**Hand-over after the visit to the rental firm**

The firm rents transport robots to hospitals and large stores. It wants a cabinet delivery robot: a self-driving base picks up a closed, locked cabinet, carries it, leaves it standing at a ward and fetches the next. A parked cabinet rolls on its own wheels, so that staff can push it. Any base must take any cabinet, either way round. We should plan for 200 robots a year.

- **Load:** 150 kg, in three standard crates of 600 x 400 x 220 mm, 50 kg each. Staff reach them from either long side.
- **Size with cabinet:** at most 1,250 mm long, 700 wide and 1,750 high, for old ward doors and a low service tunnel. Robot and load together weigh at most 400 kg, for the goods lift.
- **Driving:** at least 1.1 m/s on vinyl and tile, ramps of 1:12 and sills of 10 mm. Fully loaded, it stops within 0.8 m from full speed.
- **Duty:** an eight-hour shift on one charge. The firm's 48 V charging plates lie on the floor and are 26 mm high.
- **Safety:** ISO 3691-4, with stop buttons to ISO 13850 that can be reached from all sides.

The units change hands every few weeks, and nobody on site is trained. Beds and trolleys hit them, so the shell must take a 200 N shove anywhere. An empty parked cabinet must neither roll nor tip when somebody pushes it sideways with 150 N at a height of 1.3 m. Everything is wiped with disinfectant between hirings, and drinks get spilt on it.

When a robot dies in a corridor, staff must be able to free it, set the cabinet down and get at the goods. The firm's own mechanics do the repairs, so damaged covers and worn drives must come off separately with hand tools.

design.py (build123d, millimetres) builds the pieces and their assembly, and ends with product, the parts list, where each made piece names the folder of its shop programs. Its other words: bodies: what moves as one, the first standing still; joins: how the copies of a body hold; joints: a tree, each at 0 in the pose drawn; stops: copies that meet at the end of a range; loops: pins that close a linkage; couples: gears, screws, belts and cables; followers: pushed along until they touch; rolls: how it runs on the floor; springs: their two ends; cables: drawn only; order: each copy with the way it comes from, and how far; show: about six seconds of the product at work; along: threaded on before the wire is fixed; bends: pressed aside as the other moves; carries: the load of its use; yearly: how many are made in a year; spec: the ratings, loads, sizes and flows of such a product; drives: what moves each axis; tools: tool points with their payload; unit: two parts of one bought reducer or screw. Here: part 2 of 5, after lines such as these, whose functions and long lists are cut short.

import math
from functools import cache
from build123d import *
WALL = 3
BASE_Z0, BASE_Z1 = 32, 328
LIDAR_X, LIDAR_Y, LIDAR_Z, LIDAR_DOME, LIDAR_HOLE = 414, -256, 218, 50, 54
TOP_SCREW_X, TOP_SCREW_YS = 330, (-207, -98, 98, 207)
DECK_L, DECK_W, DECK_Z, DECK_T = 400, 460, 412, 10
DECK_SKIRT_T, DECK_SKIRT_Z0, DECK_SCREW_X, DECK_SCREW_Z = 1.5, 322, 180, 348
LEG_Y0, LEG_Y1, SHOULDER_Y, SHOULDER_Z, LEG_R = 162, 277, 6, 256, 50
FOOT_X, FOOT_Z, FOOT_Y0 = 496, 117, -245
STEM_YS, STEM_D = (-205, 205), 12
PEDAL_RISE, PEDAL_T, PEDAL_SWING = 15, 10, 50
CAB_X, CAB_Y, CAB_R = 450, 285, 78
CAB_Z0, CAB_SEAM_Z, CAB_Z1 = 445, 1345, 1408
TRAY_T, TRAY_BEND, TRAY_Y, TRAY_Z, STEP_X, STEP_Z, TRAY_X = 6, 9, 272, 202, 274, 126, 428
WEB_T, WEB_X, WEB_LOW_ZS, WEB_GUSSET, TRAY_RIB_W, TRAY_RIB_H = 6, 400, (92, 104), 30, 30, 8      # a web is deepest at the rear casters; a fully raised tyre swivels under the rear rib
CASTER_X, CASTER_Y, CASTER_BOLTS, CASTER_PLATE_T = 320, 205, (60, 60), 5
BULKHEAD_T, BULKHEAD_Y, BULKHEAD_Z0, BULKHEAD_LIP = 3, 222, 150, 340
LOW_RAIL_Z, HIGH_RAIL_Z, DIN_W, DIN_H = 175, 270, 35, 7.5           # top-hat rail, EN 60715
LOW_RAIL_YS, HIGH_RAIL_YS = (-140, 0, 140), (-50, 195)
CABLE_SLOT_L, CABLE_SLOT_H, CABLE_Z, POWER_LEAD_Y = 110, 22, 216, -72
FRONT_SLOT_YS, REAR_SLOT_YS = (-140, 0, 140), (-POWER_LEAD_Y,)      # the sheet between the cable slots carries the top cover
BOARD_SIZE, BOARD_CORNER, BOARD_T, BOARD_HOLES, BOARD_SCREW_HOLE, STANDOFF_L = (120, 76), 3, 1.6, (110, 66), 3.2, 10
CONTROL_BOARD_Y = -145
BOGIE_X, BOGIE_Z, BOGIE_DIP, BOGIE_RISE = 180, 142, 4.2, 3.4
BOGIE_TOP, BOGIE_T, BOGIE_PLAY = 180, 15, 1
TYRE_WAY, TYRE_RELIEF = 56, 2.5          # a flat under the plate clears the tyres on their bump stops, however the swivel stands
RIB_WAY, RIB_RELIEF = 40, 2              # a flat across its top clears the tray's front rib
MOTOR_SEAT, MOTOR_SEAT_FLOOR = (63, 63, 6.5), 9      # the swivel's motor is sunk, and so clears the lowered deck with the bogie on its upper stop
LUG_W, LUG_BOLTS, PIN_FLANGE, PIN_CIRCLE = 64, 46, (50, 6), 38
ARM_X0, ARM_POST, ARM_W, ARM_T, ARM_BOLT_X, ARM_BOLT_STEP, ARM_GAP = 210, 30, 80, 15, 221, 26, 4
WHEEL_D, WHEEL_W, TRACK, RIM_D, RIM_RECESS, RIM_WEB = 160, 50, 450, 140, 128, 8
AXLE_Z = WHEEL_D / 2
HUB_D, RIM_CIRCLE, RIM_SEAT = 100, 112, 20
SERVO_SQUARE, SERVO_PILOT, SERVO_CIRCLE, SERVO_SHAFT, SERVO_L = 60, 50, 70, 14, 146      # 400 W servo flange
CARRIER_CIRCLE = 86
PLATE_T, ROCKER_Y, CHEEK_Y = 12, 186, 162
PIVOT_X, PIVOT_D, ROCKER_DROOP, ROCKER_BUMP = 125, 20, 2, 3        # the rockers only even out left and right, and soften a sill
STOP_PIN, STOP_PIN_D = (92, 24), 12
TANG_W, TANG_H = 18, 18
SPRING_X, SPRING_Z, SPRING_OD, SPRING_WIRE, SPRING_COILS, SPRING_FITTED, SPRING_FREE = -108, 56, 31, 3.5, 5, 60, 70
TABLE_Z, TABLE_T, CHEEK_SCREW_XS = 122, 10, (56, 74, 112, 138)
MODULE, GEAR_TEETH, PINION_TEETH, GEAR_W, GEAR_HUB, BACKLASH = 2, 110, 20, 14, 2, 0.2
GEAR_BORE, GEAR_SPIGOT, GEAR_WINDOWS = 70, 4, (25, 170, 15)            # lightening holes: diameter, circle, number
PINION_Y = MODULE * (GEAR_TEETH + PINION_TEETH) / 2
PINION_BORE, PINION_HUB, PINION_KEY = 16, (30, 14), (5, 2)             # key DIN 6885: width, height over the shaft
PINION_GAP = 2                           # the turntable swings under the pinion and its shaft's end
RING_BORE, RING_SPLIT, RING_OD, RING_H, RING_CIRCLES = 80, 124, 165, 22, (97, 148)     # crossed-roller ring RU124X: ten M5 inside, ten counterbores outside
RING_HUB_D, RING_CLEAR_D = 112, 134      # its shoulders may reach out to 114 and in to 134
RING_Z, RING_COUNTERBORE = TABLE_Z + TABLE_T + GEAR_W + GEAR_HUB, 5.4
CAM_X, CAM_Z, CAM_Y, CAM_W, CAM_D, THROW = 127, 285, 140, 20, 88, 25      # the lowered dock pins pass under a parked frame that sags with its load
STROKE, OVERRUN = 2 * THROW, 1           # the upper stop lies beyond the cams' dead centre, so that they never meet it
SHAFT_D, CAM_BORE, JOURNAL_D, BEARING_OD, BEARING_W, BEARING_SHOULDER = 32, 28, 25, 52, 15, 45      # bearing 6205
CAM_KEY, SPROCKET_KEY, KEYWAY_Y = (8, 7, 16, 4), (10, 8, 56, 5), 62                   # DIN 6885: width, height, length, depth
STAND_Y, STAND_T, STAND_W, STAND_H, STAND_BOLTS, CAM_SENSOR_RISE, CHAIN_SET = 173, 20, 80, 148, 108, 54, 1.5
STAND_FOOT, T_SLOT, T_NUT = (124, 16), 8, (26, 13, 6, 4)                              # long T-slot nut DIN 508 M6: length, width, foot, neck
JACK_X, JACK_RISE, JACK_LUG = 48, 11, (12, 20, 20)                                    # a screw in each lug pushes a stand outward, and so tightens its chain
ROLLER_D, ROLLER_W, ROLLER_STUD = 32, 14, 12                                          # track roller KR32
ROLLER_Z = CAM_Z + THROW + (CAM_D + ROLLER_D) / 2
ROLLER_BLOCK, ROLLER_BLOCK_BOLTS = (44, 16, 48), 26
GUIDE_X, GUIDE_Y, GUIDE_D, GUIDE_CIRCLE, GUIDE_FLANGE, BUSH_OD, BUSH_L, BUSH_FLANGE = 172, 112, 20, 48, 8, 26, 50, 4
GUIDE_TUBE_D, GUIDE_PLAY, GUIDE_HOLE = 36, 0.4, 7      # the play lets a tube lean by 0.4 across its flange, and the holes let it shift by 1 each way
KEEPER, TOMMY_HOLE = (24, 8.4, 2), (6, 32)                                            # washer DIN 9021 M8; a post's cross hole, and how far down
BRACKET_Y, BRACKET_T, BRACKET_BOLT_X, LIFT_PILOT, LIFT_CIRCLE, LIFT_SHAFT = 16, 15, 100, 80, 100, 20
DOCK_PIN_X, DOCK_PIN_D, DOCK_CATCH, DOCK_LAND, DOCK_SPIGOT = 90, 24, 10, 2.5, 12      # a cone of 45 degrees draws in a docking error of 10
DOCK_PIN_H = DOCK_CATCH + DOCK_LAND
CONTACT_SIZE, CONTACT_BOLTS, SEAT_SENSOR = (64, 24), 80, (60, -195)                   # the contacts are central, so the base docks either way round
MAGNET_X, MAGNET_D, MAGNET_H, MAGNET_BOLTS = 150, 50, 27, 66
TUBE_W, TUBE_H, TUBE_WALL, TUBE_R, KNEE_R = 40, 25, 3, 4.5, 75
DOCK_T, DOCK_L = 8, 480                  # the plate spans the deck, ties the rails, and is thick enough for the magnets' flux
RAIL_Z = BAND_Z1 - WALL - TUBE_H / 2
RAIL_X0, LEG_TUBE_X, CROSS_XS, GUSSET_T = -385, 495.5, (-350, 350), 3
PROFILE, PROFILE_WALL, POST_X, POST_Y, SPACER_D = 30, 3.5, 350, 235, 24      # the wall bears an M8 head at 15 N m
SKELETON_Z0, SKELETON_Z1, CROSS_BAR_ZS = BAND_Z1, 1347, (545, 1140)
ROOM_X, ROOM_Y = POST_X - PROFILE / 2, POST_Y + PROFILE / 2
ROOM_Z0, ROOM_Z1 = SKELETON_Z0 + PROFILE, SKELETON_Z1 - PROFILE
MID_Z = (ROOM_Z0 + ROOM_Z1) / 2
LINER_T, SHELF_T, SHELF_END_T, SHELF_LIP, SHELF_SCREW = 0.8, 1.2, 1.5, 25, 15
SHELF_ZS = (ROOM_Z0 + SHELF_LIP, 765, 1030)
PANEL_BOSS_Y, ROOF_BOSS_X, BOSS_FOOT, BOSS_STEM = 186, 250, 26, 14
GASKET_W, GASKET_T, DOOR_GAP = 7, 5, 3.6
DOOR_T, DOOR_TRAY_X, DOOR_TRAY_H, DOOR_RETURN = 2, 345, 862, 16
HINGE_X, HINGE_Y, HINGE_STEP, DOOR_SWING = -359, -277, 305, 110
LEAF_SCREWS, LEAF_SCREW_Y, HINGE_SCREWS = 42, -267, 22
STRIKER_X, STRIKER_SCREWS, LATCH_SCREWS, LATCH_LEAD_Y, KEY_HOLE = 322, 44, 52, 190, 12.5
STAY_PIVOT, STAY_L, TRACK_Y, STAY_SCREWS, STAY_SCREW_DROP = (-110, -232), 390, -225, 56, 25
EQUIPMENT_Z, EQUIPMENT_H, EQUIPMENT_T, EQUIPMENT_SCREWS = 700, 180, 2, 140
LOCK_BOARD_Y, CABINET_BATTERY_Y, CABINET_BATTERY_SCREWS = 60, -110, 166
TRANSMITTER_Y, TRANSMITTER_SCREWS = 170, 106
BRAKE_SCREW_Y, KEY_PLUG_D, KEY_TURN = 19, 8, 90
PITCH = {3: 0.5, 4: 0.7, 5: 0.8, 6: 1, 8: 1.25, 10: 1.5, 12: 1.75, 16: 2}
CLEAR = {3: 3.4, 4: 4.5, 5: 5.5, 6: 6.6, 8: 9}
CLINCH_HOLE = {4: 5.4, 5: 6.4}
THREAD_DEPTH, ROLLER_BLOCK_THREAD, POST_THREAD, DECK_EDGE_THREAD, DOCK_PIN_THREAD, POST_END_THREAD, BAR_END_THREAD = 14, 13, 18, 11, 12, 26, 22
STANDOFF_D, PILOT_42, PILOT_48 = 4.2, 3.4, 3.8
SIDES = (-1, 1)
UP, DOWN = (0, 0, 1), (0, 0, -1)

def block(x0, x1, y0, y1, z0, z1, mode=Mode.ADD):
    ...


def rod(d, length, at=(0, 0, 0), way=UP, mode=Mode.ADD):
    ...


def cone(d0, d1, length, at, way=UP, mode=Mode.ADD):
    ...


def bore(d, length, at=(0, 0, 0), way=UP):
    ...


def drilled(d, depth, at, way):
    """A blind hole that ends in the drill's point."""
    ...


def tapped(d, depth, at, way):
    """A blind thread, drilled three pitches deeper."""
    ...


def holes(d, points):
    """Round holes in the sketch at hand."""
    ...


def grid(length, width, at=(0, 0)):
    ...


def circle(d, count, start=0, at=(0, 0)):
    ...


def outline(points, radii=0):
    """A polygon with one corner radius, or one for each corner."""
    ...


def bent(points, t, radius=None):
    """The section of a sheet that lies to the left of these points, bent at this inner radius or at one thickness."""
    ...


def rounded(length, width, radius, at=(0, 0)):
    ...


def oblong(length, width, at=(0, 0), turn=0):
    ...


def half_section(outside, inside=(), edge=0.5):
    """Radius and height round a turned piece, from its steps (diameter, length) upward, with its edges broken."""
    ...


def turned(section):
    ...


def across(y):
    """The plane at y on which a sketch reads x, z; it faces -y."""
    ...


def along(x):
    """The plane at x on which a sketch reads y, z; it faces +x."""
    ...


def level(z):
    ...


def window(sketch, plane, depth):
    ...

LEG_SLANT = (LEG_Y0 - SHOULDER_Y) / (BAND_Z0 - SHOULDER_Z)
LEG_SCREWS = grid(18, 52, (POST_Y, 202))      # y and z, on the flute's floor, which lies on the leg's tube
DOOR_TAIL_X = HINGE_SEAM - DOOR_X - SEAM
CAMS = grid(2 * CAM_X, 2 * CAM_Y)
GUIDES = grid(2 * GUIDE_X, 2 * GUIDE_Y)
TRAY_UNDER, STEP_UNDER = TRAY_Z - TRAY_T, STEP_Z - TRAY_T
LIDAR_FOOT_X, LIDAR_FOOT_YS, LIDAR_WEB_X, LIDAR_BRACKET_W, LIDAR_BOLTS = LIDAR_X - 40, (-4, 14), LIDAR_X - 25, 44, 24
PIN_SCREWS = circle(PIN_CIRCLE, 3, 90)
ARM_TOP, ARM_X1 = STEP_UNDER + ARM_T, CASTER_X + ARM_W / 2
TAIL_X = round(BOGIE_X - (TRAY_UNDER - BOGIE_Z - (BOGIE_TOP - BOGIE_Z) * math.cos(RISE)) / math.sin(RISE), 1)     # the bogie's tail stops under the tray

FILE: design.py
def make_chassis_rib():
    """A flat bar that runs from web to web under a camshaft's stands."""
    with BuildPart() as rib:
        Box(TRAY_RIB_W, 2 * TRAY_Y, TRAY_RIB_H)
    return rib.part


def make_jack_lug():
    """Welded on the tray beside a bearing stand, and tapped for the screw that pushes it."""
    with BuildPart() as lug:
        Box(*JACK_LUG, align=(Align.CENTER, Align.CENTER, Align.MIN))
        bore(6, JACK_LUG[0], (-JACK_LUG[0] / 2, 0, JACK_RISE), (1, 0, 0))
    return lug.part


def bulkhead(slot_ys, extra_holes):
    """Stands against the tray's wall; its lip carries the top cover."""
    top = BASE_Z1 - WALL
    with BuildPart() as plate:
        extrude(across(0) * bent([(BULKHEAD_LIP, top), (STEP_X, top), (STEP_X, BULKHEAD_Z0)], BULKHEAD_T), amount=BULKHEAD_Y, both=True)
        for y in slot_ys:
            window(oblong(CABLE_SLOT_L, CABLE_SLOT_H, (y, CABLE_Z)), along(STEP_X), BULKHEAD_T)
        for y, z, d in [(y, LOW_RAIL_Z, CLEAR[4]) for y in LOW_RAIL_YS] + extra_holes:
            bore(d, BULKHEAD_T, (STEP_X, y, z), (1, 0, 0))
        for y in TOP_SCREW_YS:
            bore(CLINCH_HOLE[4], BULKHEAD_T, (TOP_SCREW_X, y, top), DOWN)
    return plate.part


CONTROL_BOARD_POSTS = grid(*BOARD_HOLES, (CONTROL_BOARD_Y, HIGH_RAIL_Z))


def make_front_bulkhead():
    return bulkhead(FRONT_SLOT_YS, [(y, HIGH_RAIL_Z, CLINCH_HOLE[5]) for y in HIGH_RAIL_YS] + [(y, z, STANDOFF_D) for y, z in CONTROL_BOARD_POSTS])


def make_rear_bulkhead():
    with BuildPart() as plate:
        add(bulkhead(REAR_SLOT_YS, []))
        for side in SIDES:
            window(oblong(180, 60, (side * 105, HIGH_RAIL_Z + 5)), along(STEP_X), BULKHEAD_T)
    return plate.part


def make_lidar_bracket():
    with BuildPart() as bracket:
        side = [(LIDAR_FOOT_X - 8, STEP_Z), (LIDAR_WEB_X + BULKHEAD_T, STEP_Z), (LIDAR_WEB_X + BULKHEAD_T, LIDAR_Z - BULKHEAD_T), (LIDAR_X + 18, LIDAR_Z - BULKHEAD_T)]
        extrude(across(0) * bent(side, BULKHEAD_T), amount=LIDAR_BRACKET_W / 2, both=True)
        for side, y in zip(SIDES, LIDAR_FOOT_YS):
            bore(CLEAR[4], BULKHEAD_T, (LIDAR_FOOT_X, y, STEP_Z))
            bore(CLEAR[4], BULKHEAD_T, (LIDAR_X, side * LIDAR_BOLTS / 2, LIDAR_Z), DOWN)
    return bracket.part


def make_board():
    """The bare control board and lock board have one outline."""
    with BuildPart() as board:
        with BuildSketch():
            RectangleRounded(*BOARD_SIZE, BOARD_CORNER)
            holes(BOARD_SCREW_HOLE, grid(*BOARD_HOLES))
        extrude(amount=BOARD_T)
    return board.part


def make_control_board():
    return make_board()


def make_lock_board():
    return make_board()


# ---- Bogie
BOGIE_UNDER = BOGIE_TOP - BOGIE_T
RING_SEAT_DEPTH = RING_Z + RING_H - BOGIE_UNDER
BUSH_GAP = ROCKER_Y - CHEEK_Y - PLATE_T
LUG_Y = TRAY_Y - BOGIE_PLAY - BUSH_GAP - PLATE_T / 2
RING_BOLTS = circle(RING_CIRCLES[1], 10)
SWIVEL_MOTOR_Z = BOGIE_UNDER + MOTOR_SEAT_FLOOR
SWIVEL_MOTOR_SCREWS = circle(SERVO_CIRCLE, 4, 45, (0, PINION_Y))
LUG_SCREWS = [(BOGIE_X + end * LUG_BOLTS / 2, side * LUG_Y) for side in SIDES for end in SIDES]
ARM_SCREWS = [(ARM_BOLT_X, side * CASTER_Y + k * ARM_BOLT_STEP) for side in SIDES for k in (-1, 0, 1)]
BOGIE_PIN_SECTION = half_section([PIN_FLANGE, (PIVOT_D - 0.06, WEB_T + BOGIE_PLAY + BUSH_GAP + PLATE_T + 2)], edge=1)


def bogie_blank():
    edge, nose = LUG_Y + PLATE_T, ARM_X0 + ARM_POST
    half = [(TAIL_X, 45), (-40, PINION_Y + 38), (BOGIE_X - LUG_W / 2, edge), (BOGIE_X + LUG_W / 2, edge), (nose, CASTER_Y + ARM_W / 2), (nose, CASTER_Y - ARM_W / 2),
            (ARM_X0 - 20, CASTER_Y - ARM_W / 2 - 10), (CAM_X - 17, 80)]
    radii = [20, 30, 10, 10, 3, 3, 40, 60]
    with BuildPart() as plate:
        with BuildSketch():
            add(outline(half + [(x, -y) for x, y in half[::-1]], radii + radii[::-1]))
            holes(RING_CLEAR_D, [(0, 0)])
            holes(SERVO_PILOT, [(0, PINION_Y)])
            holes(5, RING_BOLTS)
            holes(CLEAR[5], SWIVEL_MOTOR_SCREWS)
        extrude(amount=BOGIE_T)
    return plate.part


def make_bogie_plate():
    """Carries the swivel's ring and its motor, in two seats that are bored in one set-up and so fix the gears' centres."""
    with BuildPart() as plate:
        add(bogie_blank())
        bore(RING_OD, RING_SEAT_DEPTH)
        cone(RING_OD + 1, RING_OD, 0.5, (0, 0, 0), UP, Mode.SUBTRACT)
        with BuildSketch():
            Circle((TRACK + TYRE_WAY) / 2)
            Circle((TRACK - TYRE_WAY) / 2, mode=Mode.SUBTRACT)
        extrude(amount=TYRE_RELIEF, mode=Mode.SUBTRACT)
        block(CAM_X - RIB_WAY / 2, CAM_X + RIB_WAY / 2, -TRAY_Y, TRAY_Y, BOGIE_T - RIB_RELIEF, BOGIE_T, Mode.SUBTRACT)
        extrude(level(MOTOR_SEAT_FLOOR) * rounded(*MOTOR_SEAT, (0, PINION_Y)), amount=BOGIE_T, mode=Mode.SUBTRACT)
        for d, points in ((8, ARM_SCREWS), (6, LUG_SCREWS)):
            with Locations(*[(x, y, BOGIE_T) for x, y in points]):
                CounterSinkHole(CLEAR[d] / 2, 1.12 * d, counter_sink_angle=90)
    return plate.part


def bogie_lug_outline():
    top, side = BOGIE_UNDER - BOGIE_Z, LUG_W / 2
    return outline([(-side, -top), (side, -top), (side, top), (-side, top)], [22, 22, 1, 1])


def make_bogie_lug():
    """Hangs under the bogie's plate, round its bush on z."""
    with BuildPart() as lug:
        extrude(bogie_lug_outline(), amount=PLATE_T / 2, both=True)
        bore(BUSH_OD, PLATE_T, (0, 0, -PLATE_T / 2))
        for end in SIDES:
            tapped(6, THREAD_DEPTH, (end * LUG_BOLTS / 2, BOGIE_UNDER - BOGIE_Z, 0), (0, -1, 0))
    return lug.part


def make_bogie_pin():
    """Goes in from outside, through a web's reamed hole."""
    with BuildPart() as pin:
        turned(BOGIE_PIN_SECTION)
        for x, y in PIN_SCREWS:
            bore(CLEAR[5], PIN_FLANGE[1], (x, y, 0))
    return pin.part


def caster_arm_section():
    knee = ARM_X0 + ARM_POST
    return outline([(ARM_X0, STEP_UNDER), (ARM_X1, STEP_UNDER), (ARM_X1, ARM_TOP), (knee, ARM_TOP), (knee, BOGIE_UNDER), (ARM_X0, BOGIE_UNDER)], [10, 1, 1, 16, 1, 1])


def make_caster_arm():
    """Reaches from the bogie's plate under the tray's wall to a front caster; its section reads x, z."""
    with BuildPart() as arm:
        extrude(caster_arm_section(), amount=ARM_W)
        for x, z in grid(*CASTER_BOLTS, (CASTER_X, ARM_W / 2)):
            bore(8, ARM_T, (x, STEP_UNDER, z), (0, 1, 0))
        for k in (-1, 0, 1):
            tapped(8, POST_THREAD, (ARM_BOLT_X, BOGIE_UNDER, ARM_W / 2 + k * ARM_BOLT_STEP), (0, -1, 0))
    return arm.part


# ---- Swivel and drive units
TABLE_TOP = TABLE_Z + TABLE_T
INNER_RING_HOLES = circle(RING_CIRCLES[0], 10)
TABLE_BOLTS = [point for point in INNER_RING_HOLES if abs(point[0]) > SERVO_SQUARE / 2]
GEAR_BOLTS = [point for point in INNER_RING_HOLES if point not in TABLE_BOLTS]
SEAT_FLANGE = TABLE_Z - SPRING_Z - SPRING_FITTED
CHEEK_SCREWS = [(x, side * CHEEK_Y) for side in SIDES for x in CHEEK_SCREW_XS]
SEAT_SCREWS = [(SPRING_X, side * ROCKER_Y) for side in SIDES]
RIM_SECTION = half_section([(RIM_D, WHEEL_W)], [(RIM_RECESS, RIM_SEAT), (HUB_D, RIM_WEB), (RIM_RECESS, WHEEL_W - RIM_SEAT - RIM_WEB)])
ROCKER_PRESS = 0.05                      # pressing closes the bush's bore by as much
ROCKER_BUSH_SECTION = half_section([(34, BUSH_GAP - 0.1), (BUSH_OD + ROCKER_PRESS, PLATE_T + 0.8)], [(PIVOT_D + ROCKER_PRESS, BUSH_GAP + PLATE_T + 0.7)])
SEAT_SPIGOT = 16
SEAT_NOSE = round(SPRING_FITTED - SEAT_SPIGOT - TANG_H - (PIVOT_X - SPRING_X + TANG_W / 4) * math.sin(math.radians(ROCKER_BUMP)) - 0.05, 1)
SPRING_SEAT_SECTION = half_section([(SPRING_OD + 3, SEAT_FLANGE), (SPRING_OD - 2 * SPRING_WIRE - 1, SEAT_SPIGOT), (TANG_W - 2, SEAT_NOSE)])
GEAR_PILOT, GEAR_H = (RING_BORE - 0.04, GEAR_SPIGOT), GEAR_W + GEAR_HUB + 2 * GEAR_SPIGOT
GEAR_SECTION = half_section([GEAR_PILOT, (MODULE * (GEAR_TEETH + 2), GEAR_W), (RING_HUB_D, GEAR_HUB), GEAR_PILOT], [(GEAR_BORE, GEAR_H)])
PINION_SECTION = half_section([(MODULE * (PINION_TEETH + 2), GEAR_W), PINION_HUB], [(PINION_BORE, GEAR_W + PINION_HUB[1])])
PINION_SCREW_Z, PINION_HUB_R = GEAR_W + PINION_HUB[1] / 2, 0.8      # the radius at the hub's root keeps the quench from cracking it
KEYWAY_R = 0.5
PINION_KEYWAY_W, PINION_KEYWAY_TO = PINION_KEY[0] + 0.06, PINION_BORE / 2 + PINION_KEY[1] + KEYWAY_R


def make_turntable():
    ear, edge = ROCKER_Y + 18, CHEEK_Y + 12
    half = [(PIVOT_X + 25, edge), (CHEEK_SCREW_XS[0] - 16, edge), (10, 120), (SPRING_X + 58, 120), (SPRING_X + 20, ear), (SPRING_X - 20, ear)]
    radii = [10, 10, 20, 20, 10, 10]
    with BuildPart() as table:
        with BuildSketch():
            add(outline(half + [(x, -y) for x, y in half[::-1]], radii + radii[::-1]))
            holes(RING_BORE + 0.4, [(0, 0)])
            holes(CLEAR[5], TABLE_BOLTS)
            holes(CLEAR[6], CHEEK_SCREWS + SEAT_SCREWS)
        extrude(amount=TABLE_T)
    return table.part


def make_cheek():
    """Hangs under the turntable and carries a rocker; its origin is on the wheel's axis."""
    top, back = TABLE_Z - AXLE_Z, CHEEK_SCREW_XS[0] - 12
    side = [(back, top - 26), (PIVOT_X - 22, -24), (PIVOT_X + 24, -24), (PIVOT_X + 24, top), (back, top)]
    with BuildPart() as cheek:
        with BuildSketch():
            add(outline(side, [8, 20, 20, 2, 2]))
            holes(16, [(PIVOT_X, 0)])
            holes(10, [STOP_PIN])
        extrude(amount=PLATE_T / 2, both=True)
        for x in CHEEK_SCREW_XS:
            tapped(6, THREAD_DEPTH, (x, top, 0), (0, -1, 0))
    return cheek.part


def make_rocker():
    """Carries servo and gearbox; the spring stands on its tail, round the tang, and the slot ends its droop. Its origin is on the wheel's axis."""
    ledge, reach = SPRING_Z - AXLE_Z, Vector(STOP_PIN[0] - PIVOT_X, STOP_PIN[1])
    side = [(SPRING_X - 18, ledge - 22), (0, -45), (PIVOT_X + 26, -24), (PIVOT_X + 26, 20), (STOP_PIN[0] + 18, STOP_PIN[1] + 22), (STOP_PIN[0] - 22, STOP_PIN[1] + 20),
            (0, 30), (-66, ledge), *[(SPRING_X + end * TANG_W / 2, ledge + rise) for end, rise in ((1, 0), (1, TANG_H), (-1, TANG_H), (-1, 0))], (SPRING_X - 18, ledge)]
    with BuildPart() as rocker:
        with BuildSketch():
            add(outline(side, [8, 0, 22, 20, 14, 14, 0, 20, 0.5, 5, 5, 0.5, 1]))
            Circle(CARRIER_CIRCLE / 2 + 11)
            holes(SERVO_PILOT, [(0, 0)])
            holes(5, circle(SERVO_CIRCLE, 4, 45))
            holes(CLEAR[6], circle(CARRIER_CIRCLE, 4))
            holes(BUSH_OD, [(PIVOT_X, 0)])
            start = math.degrees(math.atan2(reach.Y, reach.X)) - ROCKER_DROOP + 0.15
            SlotArc(Edge.make_circle(reach.length, Plane(origin=(PIVOT_X, 0, 0)), start, start + ROCKER_DROOP + ROCKER_BUMP + 1), STOP_PIN_D + 0.3, mode=Mode.SUBTRACT)
        extrude(amount=PLATE_T / 2, both=True)
    return rocker.part


def make_rocker_bush():
    with BuildPart() as bush:
        turned(ROCKER_BUSH_SECTION)
    return bush.part


def make_spring_seat():
    """Its nose is the bump stop: the rocker's tang meets it."""
    with BuildPart() as piece:
        turned(SPRING_SEAT_SECTION)
        tapped(6, THREAD_DEPTH, (0, 0, 0), UP)
    return piece.part


def make_rocker_spring():
    """14.7 N/mm: a tyre carries 325 N as drawn, and 530 N at 1.9 degrees with the payload."""
    with BuildPart() as spring:
        rod(SPRING_OD, SPRING_FITTED)
        bore(SPRING_OD - 2 * SPRING_WIRE, SPRING_FITTED)
    return spring.part


def make_wheel_rim():
    with BuildPart() as rim:
        turned(RIM_SECTION)
        for x, y in circle(RIM_CIRCLE, 6):
            bore(CLEAR[6], RIM_WEB, (x, y, RIM_SEAT))
    return rim.part


def involute_gear(teeth):
    """20 degree teeth of full depth, with one tooth on +x."""
    pitch, pressure = MODULE * teeth / 2, math.radians(20)
    base, root, tip = pitch * math.cos(pressure), pitch - 1.25 * MODULE, pitch + MODULE
    involute = lambda r: math.tan(math.acos(base / r)) - math.acos(base / r)
    half = lambda r: (math.pi * MODULE - BACKLASH) / (4 * pitch) + involute(pitch) - involute(max(r, base))
    radii = [max(base, root) + (tip - max(base, root)) * k / 3 for k in range(4)]
    edges = []
    for k in range(teeth):
        point = lambda r, turn: Vector(r, 0).rotate(Axis.Z, math.degrees(turn) + k * 360 / teeth)
        rising, falling = ([point(r, way * half(r)) for r in radii] for way in SIDES)
        step = 2 * math.pi / teeth
        edges += [Edge.make_spline(rising), Edge.make_line(rising[-1], falling[-1]), Edge.make_spline(falling[::-1]),
                  Edge.make_line(point(root, half(root)), point(root, step - half(root)))]
        if root < base:
            edges += [Edge.make_line(point(root, way * half(root)), point(base, way * half(base))) for way in SIDES]
    return Face(Wire(edges))


def make_swivel_gear():
    """One pilot enters the ring and the other the turntable; four screws of its own hold it while the drive units are offered up."""
    with BuildPart() as gear:
        turned(GEAR_SECTION)
        extrude(involute_gear(GEAR_TEETH), amount=GEAR_H, dir=UP, mode=Mode.INTERSECT)
        for d, points in ((CLEAR[5], INNER_RING_HOLES), (GEAR_WINDOWS[0], circle(*GEAR_WINDOWS[1:]))):
            for x, y in points:
                bore(d, GEAR_H, (x, y, 0))
        for x, y in GEAR_BOLTS:
            cone(2.24 * 5, CLEAR[5], (2.24 * 5 - CLEAR[5]) / 2, (x, y, GEAR_SPIGOT), UP, Mode.SUBTRACT)
    return gear.part


def make_swivel_pinion():
    """The flanks carry 1100 MPa at the rated torque, so its teeth are case hardened to 60 HRC, and the gear's by induction to 54."""
    with BuildPart() as pinion:
        turned(PINION_SECTION)
        fillet(pinion.edges().filter_by(GeomType.CIRCLE).sort_by_distance((PINION_HUB[0] / 2, 0, GEAR_W))[0], PINION_HUB_R)
        extrude(involute_gear(PINION_TEETH), amount=GEAR_W + PINION_HUB[1], dir=UP, mode=Mode.INTERSECT)
        extrude(rounded(PINION_KEYWAY_TO, PINION_KEYWAY_W, KEYWAY_R, (-PINION_KEYWAY_TO / 2, 0)), amount=GEAR_W + PINION_HUB[1], mode=Mode.SUBTRACT)
        bore(5, PINION_HUB[0] / 2, (0, 0, PINION_SCREW_Z), (1, 0, 0))       # its set screw bears on the shaft's flat
    return pinion.part


# ---- Lift
DECK_UNDER = DECK_Z - DECK_T
JOURNAL_L = STAND_Y + BEARING_W + 2 - CAM_Y - CAM_W + 0.5

CAMSHAFT_END = [(JOURNAL_D + 0.01, JOURNAL_L), (CAM_BORE - 0.02, CAM_W - 0.5)]
BEARING_SEAT = BEARING_OD - 0.02         # N7
CAMSHAFT_D = SHAFT_D - 0.04
CAMSHAFT_SECTION = half_section([*CAMSHAFT_END, (CAMSHAFT_D, 2 * CAM_Y), *CAMSHAFT_END[::-1]])
CAMSHAFT_HALF = CAM_Y + CAM_W - 0.5 + JOURNAL_L
KEYWAYS = [(-CAM_Y - CAM_W / 2, CAM_BORE, CAM_KEY), (CAM_Y + CAM_W / 2, CAM_BORE, CAM_KEY), (KEYWAY_Y, SHAFT_D, SPROCKET_KEY)]
CAM_KEYWAY_W = CAM_KEY[0] + 0.06
CAM_KEYWAY_TO = CAM_BORE / 2 + CAM_KEY[1] - CAM_KEY[3] + KEYWAY_R
CAM_SPACER_SECTION = half_section([(SHAFT_D + 1, STAND_Y - CAM_Y - CAM_W)], [(JOURNAL_D + 0.2, STAND_Y - CAM_Y - CAM_W)])
GUIDE_H = DECK_UNDER - STROKE - BUSH_FLANGE - TRAY_Z
GUIDE_TUBE_SECTION = half_section([(GUIDE_CIRCLE + 12, GUIDE_FLANGE), (GUIDE_TUBE_D, GUIDE_H - GUIDE_FLANGE)], [(BUSH_OD - 1, GUIDE_H - BUSH_L - 2), (BUSH_OD, BUSH_L + 2)])
GUIDE_BUSH_SECTION = half_section([(BUSH_OD + 0.07, BUSH_L), (34, BUSH_FLANGE)], [(GUIDE_D, BUSH_L + BUSH_FLANGE)])
POST_L = STROKE + BUSH_FLANGE + BUSH_L + OVERRUN
GUIDE_POST_SECTION = half_section([(GUIDE_D - GUIDE_PLAY, POST_L)], edge=1)         # 0.37 of play once the bush is pressed in
DECK_SENSOR_Z = DECK_UNDER - STROKE - POST_L - KEEPER[2] / 2                         # it faces a keeper washer only when the deck is down
SPIGOT_R, DOCK_SPIGOT_L = (DOCK_SPIGOT - 0.04) / 2, DECK_T - 0.5
DOCK_PIN_SECTION = [(0, 0), (SPIGOT_R - 0.5, 0), (SPIGOT_R, 0.5), (SPIGOT_R, DOCK_SPIGOT_L), (DOCK_PIN_D / 2, DOCK_SPIGOT_L),
                    (DOCK_PIN_D / 2, DOCK_SPIGOT_L + DOCK_LAND), (DOCK_PIN_D / 2 - DOCK_CATCH, DOCK_SPIGOT_L + DOCK_PIN_H), (0, DOCK_SPIGOT_L + DOCK_PIN_H)]
ROLLER_BLOCK_Y = CAM_Y - 1 - ROLLER_BLOCK[1] / 2
ROLLER_BLOCK_SCREWS = [(x + end * ROLLER_BLOCK_BOLTS / 2, math.copysign(ROLLER_BLOCK_Y, y)) for x, y in CAMS for end in SIDES]
DOCK_PINS = [(end * DOCK_PIN_X, 0) for end in SIDES]
SEAT_SENSORS = [(end * SEAT_SENSOR[0], end * SEAT_SENSOR[1]) for end in (1, -1)]
CONTACT_SCREWS = [(end * CONTACT_BOLTS / 2, 0) for end in SIDES]
MAGNETS = [(end * MAGNET_X, 0) for end in SIDES]
MAGNET_SCREWS = grid(2 * MAGNET_X, MAGNET_BOLTS)
DECK_EDGE_Y = DECK_W / 2 - 2 * DECK_SKIRT_T
DECK_EDGE_Z = DECK_UNDER + DECK_T / 2 - 1


def make_camshaft():
    """Along z from its near end, with the keyways on +x."""
    with BuildPart() as shaft:
        turned(CAMSHAFT_SECTION)
        for y, d, (width, _, length, depth) in KEYWAYS:
            extrude(along(d / 2 - depth) * oblong(length, width, (0, CAMSHAFT_HALF + y), 90), amount=depth + 1, mode=Mode.SUBTRACT)
    return shaft.part


def make_cam():
    """An eccentric disc round its shaft on z, with its lobe and keyway on +x."""
    with BuildPart() as cam:
        rod(CAM_D, CAM_W, (THROW, 0, 0))
        chamfer(cam.edges().filter_by(GeomType.CIRCLE), 0.5)
        bore(CAM_BORE, CAM_W)
        extrude(rounded(CAM_KEYWAY_TO, CAM_KEYWAY_W, KEYWAY_R, (CAM_KEYWAY_TO / 2, 0)), amount=CAM_W, mode=Mode.SUBTRACT)
    return cam.part


def make_cam_spacer():
    with BuildPart() as spacer:
        turned(CAM_SPACER_SECTION)
    return spacer.part


def stand_outline():
    foot, top = TRAY_Z - CAM_Z, TRAY_Z + STAND_H - CAM_Z
    toe, instep = STAND_FOOT[0] / 2, foot + STAND_FOOT[1]
    half, radii = [(toe, foot), (toe, instep), (STAND_W / 2, instep), (STAND_W / 2, 20), (16, top)], [1, 1, 6.5, 20, 8]
    return outline(half + [(-x, y) for x, y in half[::-1]], radii + radii[::-1])


def make_bearing_stand():
    """Round the camshaft on z; the bearing goes in from the top. Its foot is screwed down from above, so that a chain is set with the bogie in place."""
    with BuildPart() as stand:
        extrude(stand_outline(), amount=STAND_T)
        bore(BEARING_SHOULDER, STAND_T)
        bore(BEARING_SEAT, BEARING_W, (0, 0, STAND_T), DOWN)
        cone(BEARING_SEAT + 1, BEARING_SEAT, 0.5, (0, 0, STAND_T), DOWN, Mode.SUBTRACT)
        for side in SIDES:
            bore(12, STAND_T, (0, side * CAM_SENSOR_RISE, 0))               # M12 x 1, for a cam sensor
            bore(CLEAR[6], STAND_FOOT[1], (side * STAND_BOLTS / 2, TRAY_Z - CAM_Z, STAND_T / 2), (0, 1, 0))
    return stand.part


def make_motor_bracket():
    """Bridges the swivel's bore; the lift gearmotor's axis is z."""
    foot, x = TRAY_Z - CAM_Z, BRACKET_BOLT_X
    half = [(x - 34, foot + 30), (x - 12, foot), (x + 10, foot), (x + 10, foot + 28), (50, 56)]
    with BuildPart() as bracket:
        with BuildSketch():
            add(outline(half + [(-x, y) for x, y in half[::-1]], [12, 1, 1, 10, 10, 10, 10, 1, 1, 12]))
            holes(LIFT_PILOT, [(0, 0)])
            holes(CLEAR[6], circle(LIFT_CIRCLE, 4, 45))
        extrude(amount=BRACKET_T)
        for side in SIDES:
            tapped(6, THREAD_DEPTH, (side * BRACKET_BOLT_X, foot, BRACKET_T / 2), (0, 1, 0))
    return bracket.part


def make_guide_tube():
    """Screwed on from below, and drawn tight with the deck down, so that the four line up; the play in its bush bears the lean of the welded tray."""
    with BuildPart() as tube:
        turned(GUIDE_TUBE_SECTION)
        for x, y in circle(GUIDE_CIRCLE, 4, 45):
            bore(5, GUIDE_FLANGE, (x, y, 0))
        bore(12, GUIDE_TUBE_D / 2, (0, 0, DECK_SENSOR_Z - TRAY_Z), (0, 1, 0))       # M12 x 1, for the deck sensor
    return tube.part


def make_guide_bush():
    with BuildPart() as bush:
        turned(GUIDE_BUSH_SECTION)
    return bush.part


def make_guide_post():
    """Screwed to the deck on the bench, held by a bar in its cross hole; a washer under it then keeps the deck from being lifted off."""
    with BuildPart() as post:
        turned(GUIDE_POST_SECTION)
        tapped(8, POST_THREAD, (0, 0, POST_L), DOWN)
        tapped(8, POST_THREAD, (0, 0, 0), UP)
        bore(TOMMY_HOLE[0], GUIDE_D, (-GUIDE_D / 2, 0, POST_L - TOMMY_HOLE[1]), (1, 0, 0))
    return post.part


def roller_block_outline():
    width, _, height = ROLLER_BLOCK
    top = DECK_UNDER - ROLLER_Z
    return outline([(-width / 2, top - height), (width / 2, top - height), (width / 2, top), (-width / 2, top)], [14, 14, 1, 1])


def make_roller_block():
    """Round its track roller's stud on z."""
    with BuildPart() as piece:
        extrude(roller_block_outline(), amount=ROLLER_BLOCK[1])
        bore(ROLLER_STUD, ROLLER_BLOCK[1])
        for side in SIDES:
            tapped(6, ROLLER_BLOCK_THREAD, (side * ROLLER_BLOCK_BOLTS / 2, DECK_UNDER - ROLLER_Z, ROLLER_BLOCK[1] / 2), (0, -1, 0))
    return piece.part


def contact_opening():
    return rounded(CONTACT_SIZE[0] + 0.6, CONTACT_SIZE[1] + 0.6, 3)


def make_deck():
    """Closed, so that no hand reaches the chains when the base runs without its cabinet."""
    with BuildPart() as deck:
        with BuildSketch():
            RectangleRounded(DECK_L - 2 * DECK_SKIRT_T, 2 * DECK_EDGE_Y, 4)
            add(contact_opening(), mode=Mode.SUBTRACT)
            holes(MAGNET_D + 0.6, MAGNETS)
            holes(12, SEAT_SENSORS)                      # M12 x 1
            holes(4, CONTACT_SCREWS + MAGNET_SCREWS)
            holes(DOCK_SPIGOT, DOCK_PINS)
        extrude(amount=DECK_T)
        for d, points in ((8, GUIDES), (6, ROLLER_BLOCK_SCREWS)):
            with Locations(*[(x, y, DECK_T) for x, y in points]):
                CounterSinkHole(CLEAR[d] / 2, 1.12 * d, counter_sink_angle=90)
        for x, y in grid(2 * DECK_SCREW_X, 2 * DECK_EDGE_Y):
            tapped(4, DECK_EDGE_THREAD, (x, y, DECK_EDGE_Z - DECK_UNDER), (0, -math.copysign(1, y), 0))
    return deck.part


def make_dock_pin():
    with BuildPart() as pin:
        turned(DOCK_PIN_SECTION)
        tapped(6, DOCK_PIN_THREAD, (0, 0, 0), UP)
    return pin.part


def make_skirt_end():
    x, y = DECK_L / 2, DECK_W / 2 - DECK_SKIRT_T
    with BuildPart() as skirt:
        extrude(level(DECK_SKIRT_Z0) * bent([(DECK_SCREW_X - 10, -y), (x, -y), (x, y), (DECK_SCREW_X - 10, y)], DECK_SKIRT_T), amount=DECK_Z - 0.5 - DECK_SKIRT_Z0)
        for z, d in ((DECK_SCREW_Z, CLINCH_HOLE[4]), (DECK_EDGE_Z, CLEAR[4])):
            bore(d, 2 * y, (DECK_SCREW_X, -y, z), (0, 1, 0))
    return skirt.part


def make_skirt_side():
    height = DECK_Z - 0.5 - DECK_SKIRT_Z0
    with BuildPart() as skirt:
        with BuildSketch():
            add(rounded(DECK_L - 2, height, 2, (0, DECK_SKIRT_Z0 + height / 2)))
            holes(CLEAR[4], [(end * DECK_SCREW_X, z) for end in SIDES for z in (DECK_SCREW_Z, DECK_EDGE_Z)])
        extrude(amount=DECK_SKIRT_T)
    return skirt.part


# ---- Steel of the caster frame
FOOT_TOP = FOOT_Z + TUBE_H
FOOT_Y1 = POST_Y + TUBE_W / 2 - 10       # the middle of its mitred end, under the leg
CROSS_RAIL_L = 2 * POST_Y - TUBE_W
HEAD_WAY, SLEEVE_D = 15, 17
SLEEVE_HOLE, WELD_CHAMFER = SLEEVE_D + 0.2, 2.2
PEDAL_SHAFT, PEDAL_HEX = 12, 10
BRAKE_SCREW_YS = [STEM_YS[0] + side * BRAKE_SCREW_Y for side in SIDES]


def box_tube(width, height):
    with BuildSketch() as section:
        RectangleRounded(width, height, TUBE_R)
        RectangleRounded(width - 2 * TUBE_WALL, height - 2 * TUBE_WALL, TUBE_R - TUBE_WALL, mode=Mode.SUBTRACT)
    return section.sketch


def make_frame_rail():
    """Runs under one side of the cabinet and bends down into a leg."""
    with BuildPart() as rail:
        with BuildLine() as path:
            FilletPolyline((RAIL_X0, 0, RAIL_Z), (LEG_TUBE_X, 0, RAIL_Z), (LEG_TUBE_X, 0, FOOT_TOP), radius=KNEE_R)
        sweep(along(RAIL_X0) * Pos(0, RAIL_Z) * box_tube(TUBE_W, TUBE_H), path.line)
        for end in SIDES:
            bore(CLEAR[8], TUBE_H, (end * POST_X, 0, RAIL_Z - TUBE_H / 2))
            bore(HEAD_WAY, TUBE_WALL, (end * POST_X, 0, RAIL_Z - TUBE_H / 2))      # the bolt's head bears on the upper wall
        for y, z in LEG_SCREWS:
            bore(5, TUBE_WALL, (LEG_TUBE_X + TUBE_H / 2, y - POST_Y, z), (-1, 0, 0))
    return rail.part


def make_cross_rail():
    with BuildPart() as rail:
        extrude(box_tube(TUBE_W, TUBE_H), amount=CROSS_RAIL_L / 2, both=True)
    return rail.part


def make_foot_bar():
    with BuildPart() as bar:
        extrude(across(FOOT_Y0) * box_tube(TUBE_W, TUBE_H), amount=FOOT_Y0 - FOOT_Y1 - TUBE_H)
        split(bisect_by=Plane(origin=(0, FOOT_Y1, 0), z_dir=(0, 1, -1)), keep=Keep.BOTTOM)
        for y in STEM_YS:
            bore(SLEEVE_HOLE, TUBE_H, (0, y, -TUBE_H / 2))
        mouths = bar.edges().filter_by(GeomType.CIRCLE).filter_by(lambda edge: edge.radius > TUBE_R + 1 and abs(edge.center().Z) > (TUBE_H - TUBE_WALL) / 2)
        chamfer(mouths, WELD_CHAMFER)       # the sleeves' welds are dressed flush
        for y in BRAKE_SCREW_YS:
            bore(5, TUBE_WALL, (0, y, TUBE_H / 2), DOWN)
    return bar.part


def make_stem_sleeve():
    """Welded through the foot bar, and tapped for a caster's stem."""
    with BuildPart() as piece:
        rod(SLEEVE_D, TUBE_H)
        bore(STEM_D, TUBE_H)
    return piece.part


def make_leg_gusset():
    """Stiffens a leg and closes the back of its cover."""
    margin, top = WALL + 4, RAIL_Z - KNEE_R - 4
    side = [(LEG_Y0 + margin, FOOT_TOP), (LEG_Y1 - 20, FOOT_TOP), (LEG_Y1 - margin, FOOT_TOP + 20), (LEG_Y1 - margin, top),
            (LEG_Y0 + margin - LEG_SLANT * (top - SHOULDER_Z - margin), top), (LEG_Y0 + margin, SHOULDER_Z + margin)]
    with BuildPart() as gusset:
        extrude(outline(side, [1, 4, 10, 4, 4, 10]), amount=GUSSET_T)
    return gusset.part


def make_docking_plate():
    """Welded between the rails, it lies on the deck: a round hole and a slot take the dock pins."""
    with BuildPart() as plate:
        with BuildSketch():
            RectangleRounded(DOCK_L, CROSS_RAIL_L, 3)
            holes(DOCK_PIN_D + 0.4, DOCK_PINS[:1])
            holes(4, CONTACT_SCREWS)
            add([oblong(DOCK_PIN_D + 6, DOCK_PIN_D + 0.4, DOCK_PINS[1]), contact_opening()], mode=Mode.SUBTRACT)
        extrude(amount=DOCK_T)
    return plate.part


def make_cabinet_spacer():
    """Carries the cabinet past the band's plastic."""
    with BuildPart() as spacer:
        rod(SPACER_D, WALL)
        bore(CLEAR[8], WALL)
    return spacer.part


def pedal_shaft_section(play):
    with BuildSketch() as section:
        RegularPolygon(PEDAL_HEX / 2 + play, 6, major_radius=False)
    return section.sketch


def make_brake_pedal():
    """A rocker: the upright arm sets the caster's brake, the low one frees it. Toe and heel stop on the foot bar."""
    swing, heel = math.radians(PEDAL_SWING), 22
    heel_z = (heel * math.sin(swing) - PEDAL_RISE) / math.cos(swing)
    side = [(-heel, heel_z), (-6, -13), (26, -9), (40, -PEDAL_RISE), (60, -PEDAL_RISE), (62, 4), (36, 5), (17, 8), (22, 34), (14, 52), (-4, 42), (0, 24)]
    with BuildPart() as pedal:
        with BuildSketch():
            add(outline(side, [0, 8, 10, 6, 7, 9, 20, 5, 20, 5, 8, 20]))
            add(pedal_shaft_section(0.1), mode=Mode.SUBTRACT)
        extrude(amount=PEDAL_T)
    return pedal.part


# ---- Inside the cabinet
POST_H = ROOM_Z1 - ROOM_Z0
LINER_X = ROOM_X - LINER_T
CEILING_Z = 2 * MID_Z - SHELF_ZS[0]
SHELF_SCREW_ZS = [*[z + SHELF_SCREW for z in SHELF_ZS], CEILING_Z - SHELF_SCREW]
LATCH_ZS = [MID_Z + side * LATCH_SCREWS / 2 for side in SIDES]
HINGE_ZS = [MID_Z + k * HINGE_STEP for k in (-1, 0, 1)]
HINGE_SCREW_ZS = [z + side * HINGE_SCREWS / 2 for z in HINGE_ZS for side in SIDES]
EQUIPMENT_ZS = [EQUIPMENT_Z + side * EQUIPMENT_SCREWS / 2 for side in SIDES]
PANEL_BOSS_L = CAB_X - WALL - POST_X - PROFILE / 2
ROOF_BOSS_L = CAB_Z1 - WALL - SKELETON_Z1
PROFILE_CORE = 8 - PITCH[8]


def profile_section():
    """The skeleton's extrusion and its hollows: four between the diagonal webs, and a core that takes an M8 thread."""
    wall, web, core = PROFILE / 2 - PROFILE_WALL, 1.3, 6.3
    void = [(core, web - core), (wall, web - wall), (wall, wall - web), (core, core - web)]
    voids = [outline([tuple(Vector(*point).rotate(Axis.Z, 90 * k))[:2] for point in void], 0.6) for k in range(4)]
    return rounded(PROFILE, PROFILE, 1.5), [*voids, Face(Wire.make_circle(PROFILE_CORE / 2))]


def profile_bar(length):
    """Along z from 0."""
    square, voids = profile_section()
    extrude(square, amount=length)
    extrude(voids, amount=length, dir=UP, mode=Mode.SUBTRACT)


def post_pilots(front):
    """Height and face (-1 toward the room) of the pilot holes in a post."""
    inner = [(z, -1) for z in SHELF_SCREW_ZS + (LATCH_ZS if front else [])]
    return inner + [(z, 1) for z in (EQUIPMENT_ZS if front else HINGE_SCREW_ZS)]


def post(front):
    with BuildPart() as piece:
        profile_bar(POST_H)
        bore(8, POST_END_THREAD)
        bore(8, POST_END_THREAD, (0, 0, POST_H), DOWN)
        for z in CROSS_BAR_ZS:
            bore(CLEAR[8], PROFILE, (0, -PROFILE / 2, z - ROOM_Z0), (0, 1, 0))
        for z, face in post_pilots(front):
            bore(PILOT_42, PROFILE / 2, (face * PROFILE / 2, 0, z - ROOM_Z0), (-face, 0, 0))
    return piece.part


def make_latch_post():
    return post(front=True)


def make_hinge_post():
    return post(front=False)


LONG_RAIL_L, CROSS_BAR_L = 2 * POST_X + PROFILE, 2 * POST_Y - PROFILE
LONG_RAIL_HOLES = [(POST_X, CLEAR[8]), (ROOF_BOSS_X, CLEAR[5])]


def make_long_rail():
    with BuildPart() as rail:
        profile_bar(LONG_RAIL_L)
        for end in SIDES:
            for x, d in LONG_RAIL_HOLES:
                bore(d, PROFILE, (0, -PROFILE / 2, LONG_RAIL_L / 2 + end * x), (0, 1, 0))
    return rail.part


def make_cross_bar():
    with BuildPart() as bar:
        profile_bar(CROSS_BAR_L)
        for end in SIDES:
            bore(8, BAR_END_THREAD, (0, 0, CROSS_BAR_L * (1 + end) / 2), (0, 0, -end))
            bore(CLEAR[5], PROFILE, (-PROFILE / 2, 0, CROSS_BAR_L / 2 + end * PANEL_BOSS_Y), (1, 0, 0))
    return bar.part


def liner_wall(front):
    with BuildPart() as wall:
        with BuildSketch():
            add(rounded(2 * ROOM_Y - 2, POST_H - 1, 2, (0, MID_Z)))
            holes(CLEAR[4], [(side * POST_Y, z) for side in SIDES for z in SHELF_SCREW_ZS + (LATCH_ZS if front else [])])
            holes(CLEAR[5], [(side * PANEL_BOSS_Y, z) for side in SIDES for z in CROSS_BAR_ZS])
            if front:
                holes(10, [(side * LATCH_LEAD_Y, MID_Z) for side in SIDES])
        extrude(amount=LINER_T)
    return wall.part


def make_front_liner():
    return liner_wall(front=True)


def make_rear_liner():
    return liner_wall(front=False)


SHELF_X, SHELF_Y = LINER_X - SHELF_END_T, ROOM_Y - 1


def stay_pin_x(swing):
    """Where the stay's pin stands in its track with the door this far open."""
    x, y, _ = Vector(HINGE_X, HINGE_Y) + Vector(STAY_PIVOT[0] - HINGE_X, STAY_PIVOT[1] - HINGE_Y).rotate(Axis.Z, -swing)
    return x + math.sqrt(STAY_L ** 2 - (y - TRACK_Y) ** 2)


TRACK_SCREW_XS = (round(stay_pin_x(DOOR_SWING)) - 20, round(stay_pin_x(0)) + 22)


def make_shelf():
    """A channel with its lips along the doors; its top is z = 0. The lowest is the floor."""
    with BuildPart() as shelf:
        extrude(along(0) * bent([(SHELF_Y, -SHELF_LIP), (SHELF_Y, 0), (-SHELF_Y, 0), (-SHELF_Y, -SHELF_LIP)], SHELF_T), amount=SHELF_X, both=True)
    return shelf.part


def make_ceiling():
    """A shelf turned over, which carries the tracks of the door stays."""
    with BuildPart() as ceiling:
        add(make_shelf())
        for x in TRACK_SCREW_XS:
            for side in SIDES:
                bore(CLINCH_HOLE[4], SHELF_T, (x, side * TRACK_Y, 0), DOWN)
    return ceiling.part


def make_shelf_end():
    """Welded across a shelf's end and both its lips, which closes the corners; it is screwed to the posts."""
    with BuildPart() as plate:
        with BuildSketch():
            RectangleRounded(2 * SHELF_Y, 2 * SHELF_LIP, 1)
            holes(CLEAR[4], [(side * POST_Y, SHELF_SCREW) for side in SIDES])
        extrude(amount=SHELF_END_T)
    return plate.part


SHELF_RIB = (2 * ROOM_Y - 12, 40, 20, 14)        # length, crown, depth, flange
SHELF_RIB_XS = (-110, 110)


def make_shelf_rib():
    """A hat section, spot welded under a shelf."""
    length, crown, depth, flange = SHELF_RIB
    half = [(crown / 2, -depth), (crown / 2, -2 * SHELF_T), (crown / 2 + flange, -2 * SHELF_T)]
    with BuildPart() as rib:
        extrude(across(0) * bent([*[(-x, z) for x, z in half[::-1]], *half], SHELF_T), amount=length / 2, both=True)
    return rib.part


def door_tray(top):
    """A door's metal, round its own middle: its back at y = 0 closes on the gasket, and the skin is bonded to its returns, with its hinge edge flush with their two ears."""
    x, z, depth, flat = DOOR_TRAY_X, DOOR_TRAY_H / 2, CAB_Y - WALL - ROOM_Y - DOOR_GAP, 2 * DOOR_T + 1
    half = [(0, z), (DOOR_T - depth, z), (DOOR_T - depth, z + DOOR_RETURN)]
    with BuildPart() as tray:
        extrude(along(0) * bent([*[(y, -z) for y, z in half[::-1]], *half], DOOR_T), amount=x - flat, both=True)
        extrude(bent([(x, 0.5 - depth), (x, 0), (-x, 0), (-x, 0.5 - depth)], DOOR_T), amount=z - flat, both=True)
        for side in SIDES:
            block(DOOR_TAIL_X, flat - x, -depth, DOOR_T - depth, side * (z + flat), side * (z + DOOR_RETURN))
            bore(CLINCH_HOLE[4], DOOR_T, (STRIKER_X, 0, side * STRIKER_SCREWS / 2), (0, -1, 0))
            for hinge_z in HINGE_ZS:
                bore(CLINCH_HOLE[4], DOOR_T, (-x, LEAF_SCREW_Y + ROOM_Y + DOOR_GAP, hinge_z - MID_Z + side * LEAF_SCREWS / 2), (1, 0, 0))
            bore(CLINCH_HOLE[4], DOOR_T, (STAY_PIVOT[0] + side * STAY_SCREWS / 2, 0, top * (CEILING_Z - STAY_SCREW_DROP - MID_Z)), (0, -1, 0))
    return tray.part


def make_door_tray():
    return door_tray(top=1)


def make_far_door_tray():
    """Hung the other way up; the key's cylinder passes through it."""
    with BuildPart() as tray:
        add(door_tray(top=-1))
        bore(KEY_HOLE, DOOR_T, (STRIKER_X, 0, 0), (0, -1, 0))
    return tray.part


LOCK_BOARD_POSTS = grid(*BOARD_HOLES, (LOCK_BOARD_Y, EQUIPMENT_Z))
CABINET_BATTERY_LUGS = [(CABINET_BATTERY_Y + side * CABINET_BATTERY_SCREWS / 2, EQUIPMENT_Z) for side in SIDES]
TRANSMITTER_LUGS = [(TRANSMITTER_Y, EQUIPMENT_Z + side * TRANSMITTER_SCREWS / 2) for side in SIDES]
PACK_LUGS = CABINET_BATTERY_LUGS + TRANSMITTER_LUGS


def make_equipment_plate():
    with BuildPart() as plate:
        with BuildSketch():
            add(rounded(2 * ROOM_Y - 4, EQUIPMENT_H, 5, (0, EQUIPMENT_Z)))
            holes(CLEAR[4], [(side * POST_Y, z) for side in SIDES for z in EQUIPMENT_ZS])
            holes(STANDOFF_D, LOCK_BOARD_POSTS)
            holes(CLINCH_HOLE[4], PACK_LUGS)
        extrude(amount=EQUIPMENT_T)
    return plate.part


def boss_section(length):
    return half_section([(BOSS_STEM, length - 5), (BOSS_FOOT, 5)])


BOSS_PILOT_DEPTH = 18


def boss(length):
    """Bonded by its foot inside a panel; a tapping screw draws it to the skeleton."""
    with BuildPart() as piece:
        turned(boss_section(length))
        drilled(PILOT_48, BOSS_PILOT_DEPTH, (0, 0, 0), UP)
    return piece.part


def make_panel_boss():
    return boss(PANEL_BOSS_L)


def make_roof_boss():
    return boss(ROOF_BOSS_L)


# ---- Standard parts
CAP_HEAD = {3: 5.5, 4: 7, 5: 8.5, 6: 10, 8: 13}
BUTTON_HEAD = {3: 5.7, 4: 7.6, 5: 9.5, 8: 14}


def socket(d, top):
    with BuildSketch() as hexagon:
        RegularPolygon(0.36 * d, 6, major_radius=False)
    extrude(level(top) * hexagon.sketch, amount=-0.45 * d, mode=Mode.SUBTRACT)


@cache
def cap_screw(d, length):
    with BuildPart() as screw:
        rod(CAP_HEAD[d], d)
        rod(d, length, way=DOWN)
        socket(d, d)
    return screw.part


@cache
def button_screw(d, length):
    r, high = BUTTON_HEAD[d] / 2, 0.55 * d
    with BuildPart() as screw:
        turned([(0, -length), (d / 2, -length), (d / 2, 0), (r, 0), (r, high / 6), (0.85 * r, high / 2), (r / 2, high), (0, high)])
        socket(0.8 * d, high)
    return screw.part


@cache
def sunk_screw(d, length):
    with BuildPart() as screw:
        turned([(0, -length), (d / 2, -length), (d / 2, -0.62 * d), (1.12 * d, 0), (0, 0)])
        socket(d, 0)
    return screw.part


@cache
def tapping_screw(d, length):
    with BuildPart() as screw:
        turned([(0, -length), (0.4, -length), (d / 2, 0.8 * d - length), (d / 2, 0), (0.95 * d, 0), (0.95 * d, 0.45 * d), (0.6 * d, 0.8 * d), (0, 0.8 * d)])
    return screw.part


@cache
def set_screw(d, length):
    with BuildPart() as screw:
        rod(d, length, way=DOWN)
        socket(0.7 * d, 0)
    return screw.part


def hex_screw(d, length, flats, height):
    with BuildPart() as screw:
        with BuildSketch():
            RegularPolygon(flats / 2, 6, major_radius=False, rotation=90)
        extrude(amount=height)
        rod(d, length, way=DOWN)
    return screw.part


def t_nut():
    """Its shoulders bear on the tray's underside at z = 0, and its neck keeps it from turning in the slot."""
    length, width, foot, neck = T_NUT
    with BuildPart() as piece:
        block(-length / 2, length / 2, -width / 2, width / 2, -foot, 0)
        extrude(rounded(length, T_SLOT - 0.3, 0.5), amount=neck)
        bore(6, foot + neck, (0, 0, -foot))
    return piece.part


SHOULDER_L = 25


def shoulder_screw(d, thread, thread_length, head, head_height):
    """ISO 7379; its shoulder seats at z = 0."""
    with BuildPart() as screw:
        rod(thread, thread_length, way=DOWN)
        rod(d - 0.04, SHOULDER_L)
        rod(head, head_height, (0, 0, SHOULDER_L))
        socket(thread, SHOULDER_L + head_height)
    return screw.part


@cache
def nut(d, flats, height):
    with BuildPart() as piece:
        with BuildSketch():
            RegularPolygon(flats / 2, 6, major_radius=False, rotation=90)
            Circle(d / 2, mode=Mode.SUBTRACT)
        extrude(amount=height)
    return piece.part


@cache
def sleeve(outside, inside, z0, z1):
    """Washers, inserts, standoffs, bearing rings and tyres."""
    with BuildPart() as piece:
        rod(outside, z1 - z0, (0, 0, z0))
        bore(inside, z1 - z0, (0, 0, z0))
    return piece.part


@cache
def clinch_nut(d):
    with BuildPart() as piece:
        rod({4: 7.9, 5: 8.7}[d], 2)
        rod(CLINCH_HOLE[d], 0.9, way=DOWN)
        bore(d, 4, (0, 0, -1))
    return piece.part


def key(size):
    """Stands on x = 0 and runs along z."""
    width, height, length, _ = size
    with BuildPart() as piece:
        extrude(along(0) * oblong(length, width, turn=90), amount=height)
    return piece.part


@cache
def slab(length, width, height, radius=1):
    with BuildPart() as piece:
        extrude(rounded(length, width, radius), amount=height)
    return piece.part


# ---- Bought units of the drives
SERVO_SOCKET = (15, 3)                   # on the servo's back: how far off its axis, and how high
CARRIER_T, HUB_FLANGE_Z = 10, 18
WHEEL_Z = (TRACK - WHEEL_W - PLATE_T) / 2 - ROCKER_Y            # from the rocker's outer face to the rim


def wheel_servo():
    with BuildPart() as case:
        extrude(rounded(SERVO_SQUARE, SERVO_SQUARE, 4), amount=-SERVO_L)
        rod(SERVO_PILOT - 0.04, 3)
        for x, y in circle(SERVO_CIRCLE, 4, 45):
            bore(CLEAR[5], 8, (x, y, 0), DOWN)
            block(x - math.copysign(6, x), 2 * x, y - math.copysign(6, y), 2 * y, -8, -SERVO_L, Mode.SUBTRACT)
        rod(18, SERVO_SOCKET[1], (0, SERVO_SOCKET[0], -SERVO_L), DOWN)
        bore(SERVO_SHAFT + 0.1, 43, (0, 0, 3), DOWN)
    return case.part


def wheel_servo_rotor():
    with BuildPart() as rotor:
        rod(SERVO_SHAFT, 70, (0, 0, -39.95))
        block(0, SERVO_SHAFT / 2 + 2, -2.5, 2.5, 10, 30.05)
    return rotor.part


def gearbox_carrier():
    with BuildPart() as carrier:
        rod(SERVO_PILOT - 0.04, 6, way=DOWN)
        rod(HUB_D, CARRIER_T)
        rod(70, 51)
        rod(76, 6, (0, 0, 28))
        bore(24.1, 57, (0, 0, -6))
        for x, y in circle(CARRIER_CIRCLE, 4):
            bore(6, CARRIER_T, (x, y, 0))
    return carrier.part


def gearbox_sun():
    with BuildPart() as sun:
        rod(24, 55, (0, 0, -4))
        bore(SERVO_SHAFT, 22.05, (0, 0, -4))
        block(0, SERVO_SHAFT / 2 + 2.2, -2.5, 2.5, -4, 18.05, Mode.SUBTRACT)
    return sun.part


def gearbox_hub():
    """The ring gear, which carries the wheel."""
    with BuildPart() as hub:
        rod(HUB_D - 0.05, 44, (0, 0, CARRIER_T + 1))
        rod(RIM_CIRCLE + 12, WHEEL_Z + RIM_SEAT - HUB_FLANGE_Z, (0, 0, HUB_FLANGE_Z))
        bore(70.1, 51.2)
        bore(76.1, 6.1, (0, 0, 27.95))
        for x, y in circle(RIM_CIRCLE, 6):
            bore(6, 10, (x, y, HUB_FLANGE_Z))
    return hub.part


def tyre(d, inside, width, edge):
    with BuildPart() as piece:
        rod(d, width)
        fillet(piece.edges().filter_by(GeomType.CIRCLE), edge)
        bore(inside, width)
    return piece.part


def swivel_outer_ring():
    with BuildPart() as ring:
        rod(RING_OD - 0.02, RING_H)
        bore(RING_SPLIT + 0.1, RING_H)
        bore(RING_SPLIT + 12.1, 8.1, (0, 0, RING_H / 2 - 4.05))
        for x, y in RING_BOLTS:
            bore(CLEAR[5], RING_H, (x, y, 0))
            bore(9.5, RING_COUNTERBORE, (x, y, 0))
    return ring.part


def swivel_inner_ring():
    with BuildPart() as ring:
        rod(RING_SPLIT, RING_H)
        rod(RING_SPLIT + 12, 8, (0, 0, RING_H / 2 - 4))
        bore(RING_BORE, RING_H)
        for x, y in INNER_RING_HOLES:
            bore(5, 16, (x, y, 0))
    return ring.part


SWIVEL_MOTOR_L, SWIVEL_MOTOR_THREAD, SWIVEL_SOCKET = 162, 12, (42, 120)      # the socket's face: how far off the axis, and how high
PINION_Z = TABLE_TOP + PINION_GAP


def swivel_gearmotor():
    """Stands on its seat in the bogie's plate at z = 0, with its pilot in the seat's floor."""
    out, high = SWIVEL_SOCKET
    with BuildPart() as case:
        extrude(rounded(SERVO_SQUARE, SERVO_SQUARE, 4), amount=SWIVEL_MOTOR_L)
        rod(SERVO_PILOT - 0.04, MOTOR_SEAT_FLOOR - 2, way=DOWN)
        block(-11, 11, 0, out, high - 11, high + 11)
        bore(PINION_BORE + 0.1, 40 + BOGIE_T, (0, 0, -BOGIE_T))
        for x, y in circle(SERVO_CIRCLE, 4, 45):
            bore(5, SWIVEL_MOTOR_THREAD, (x, y, 0))
    return case.part
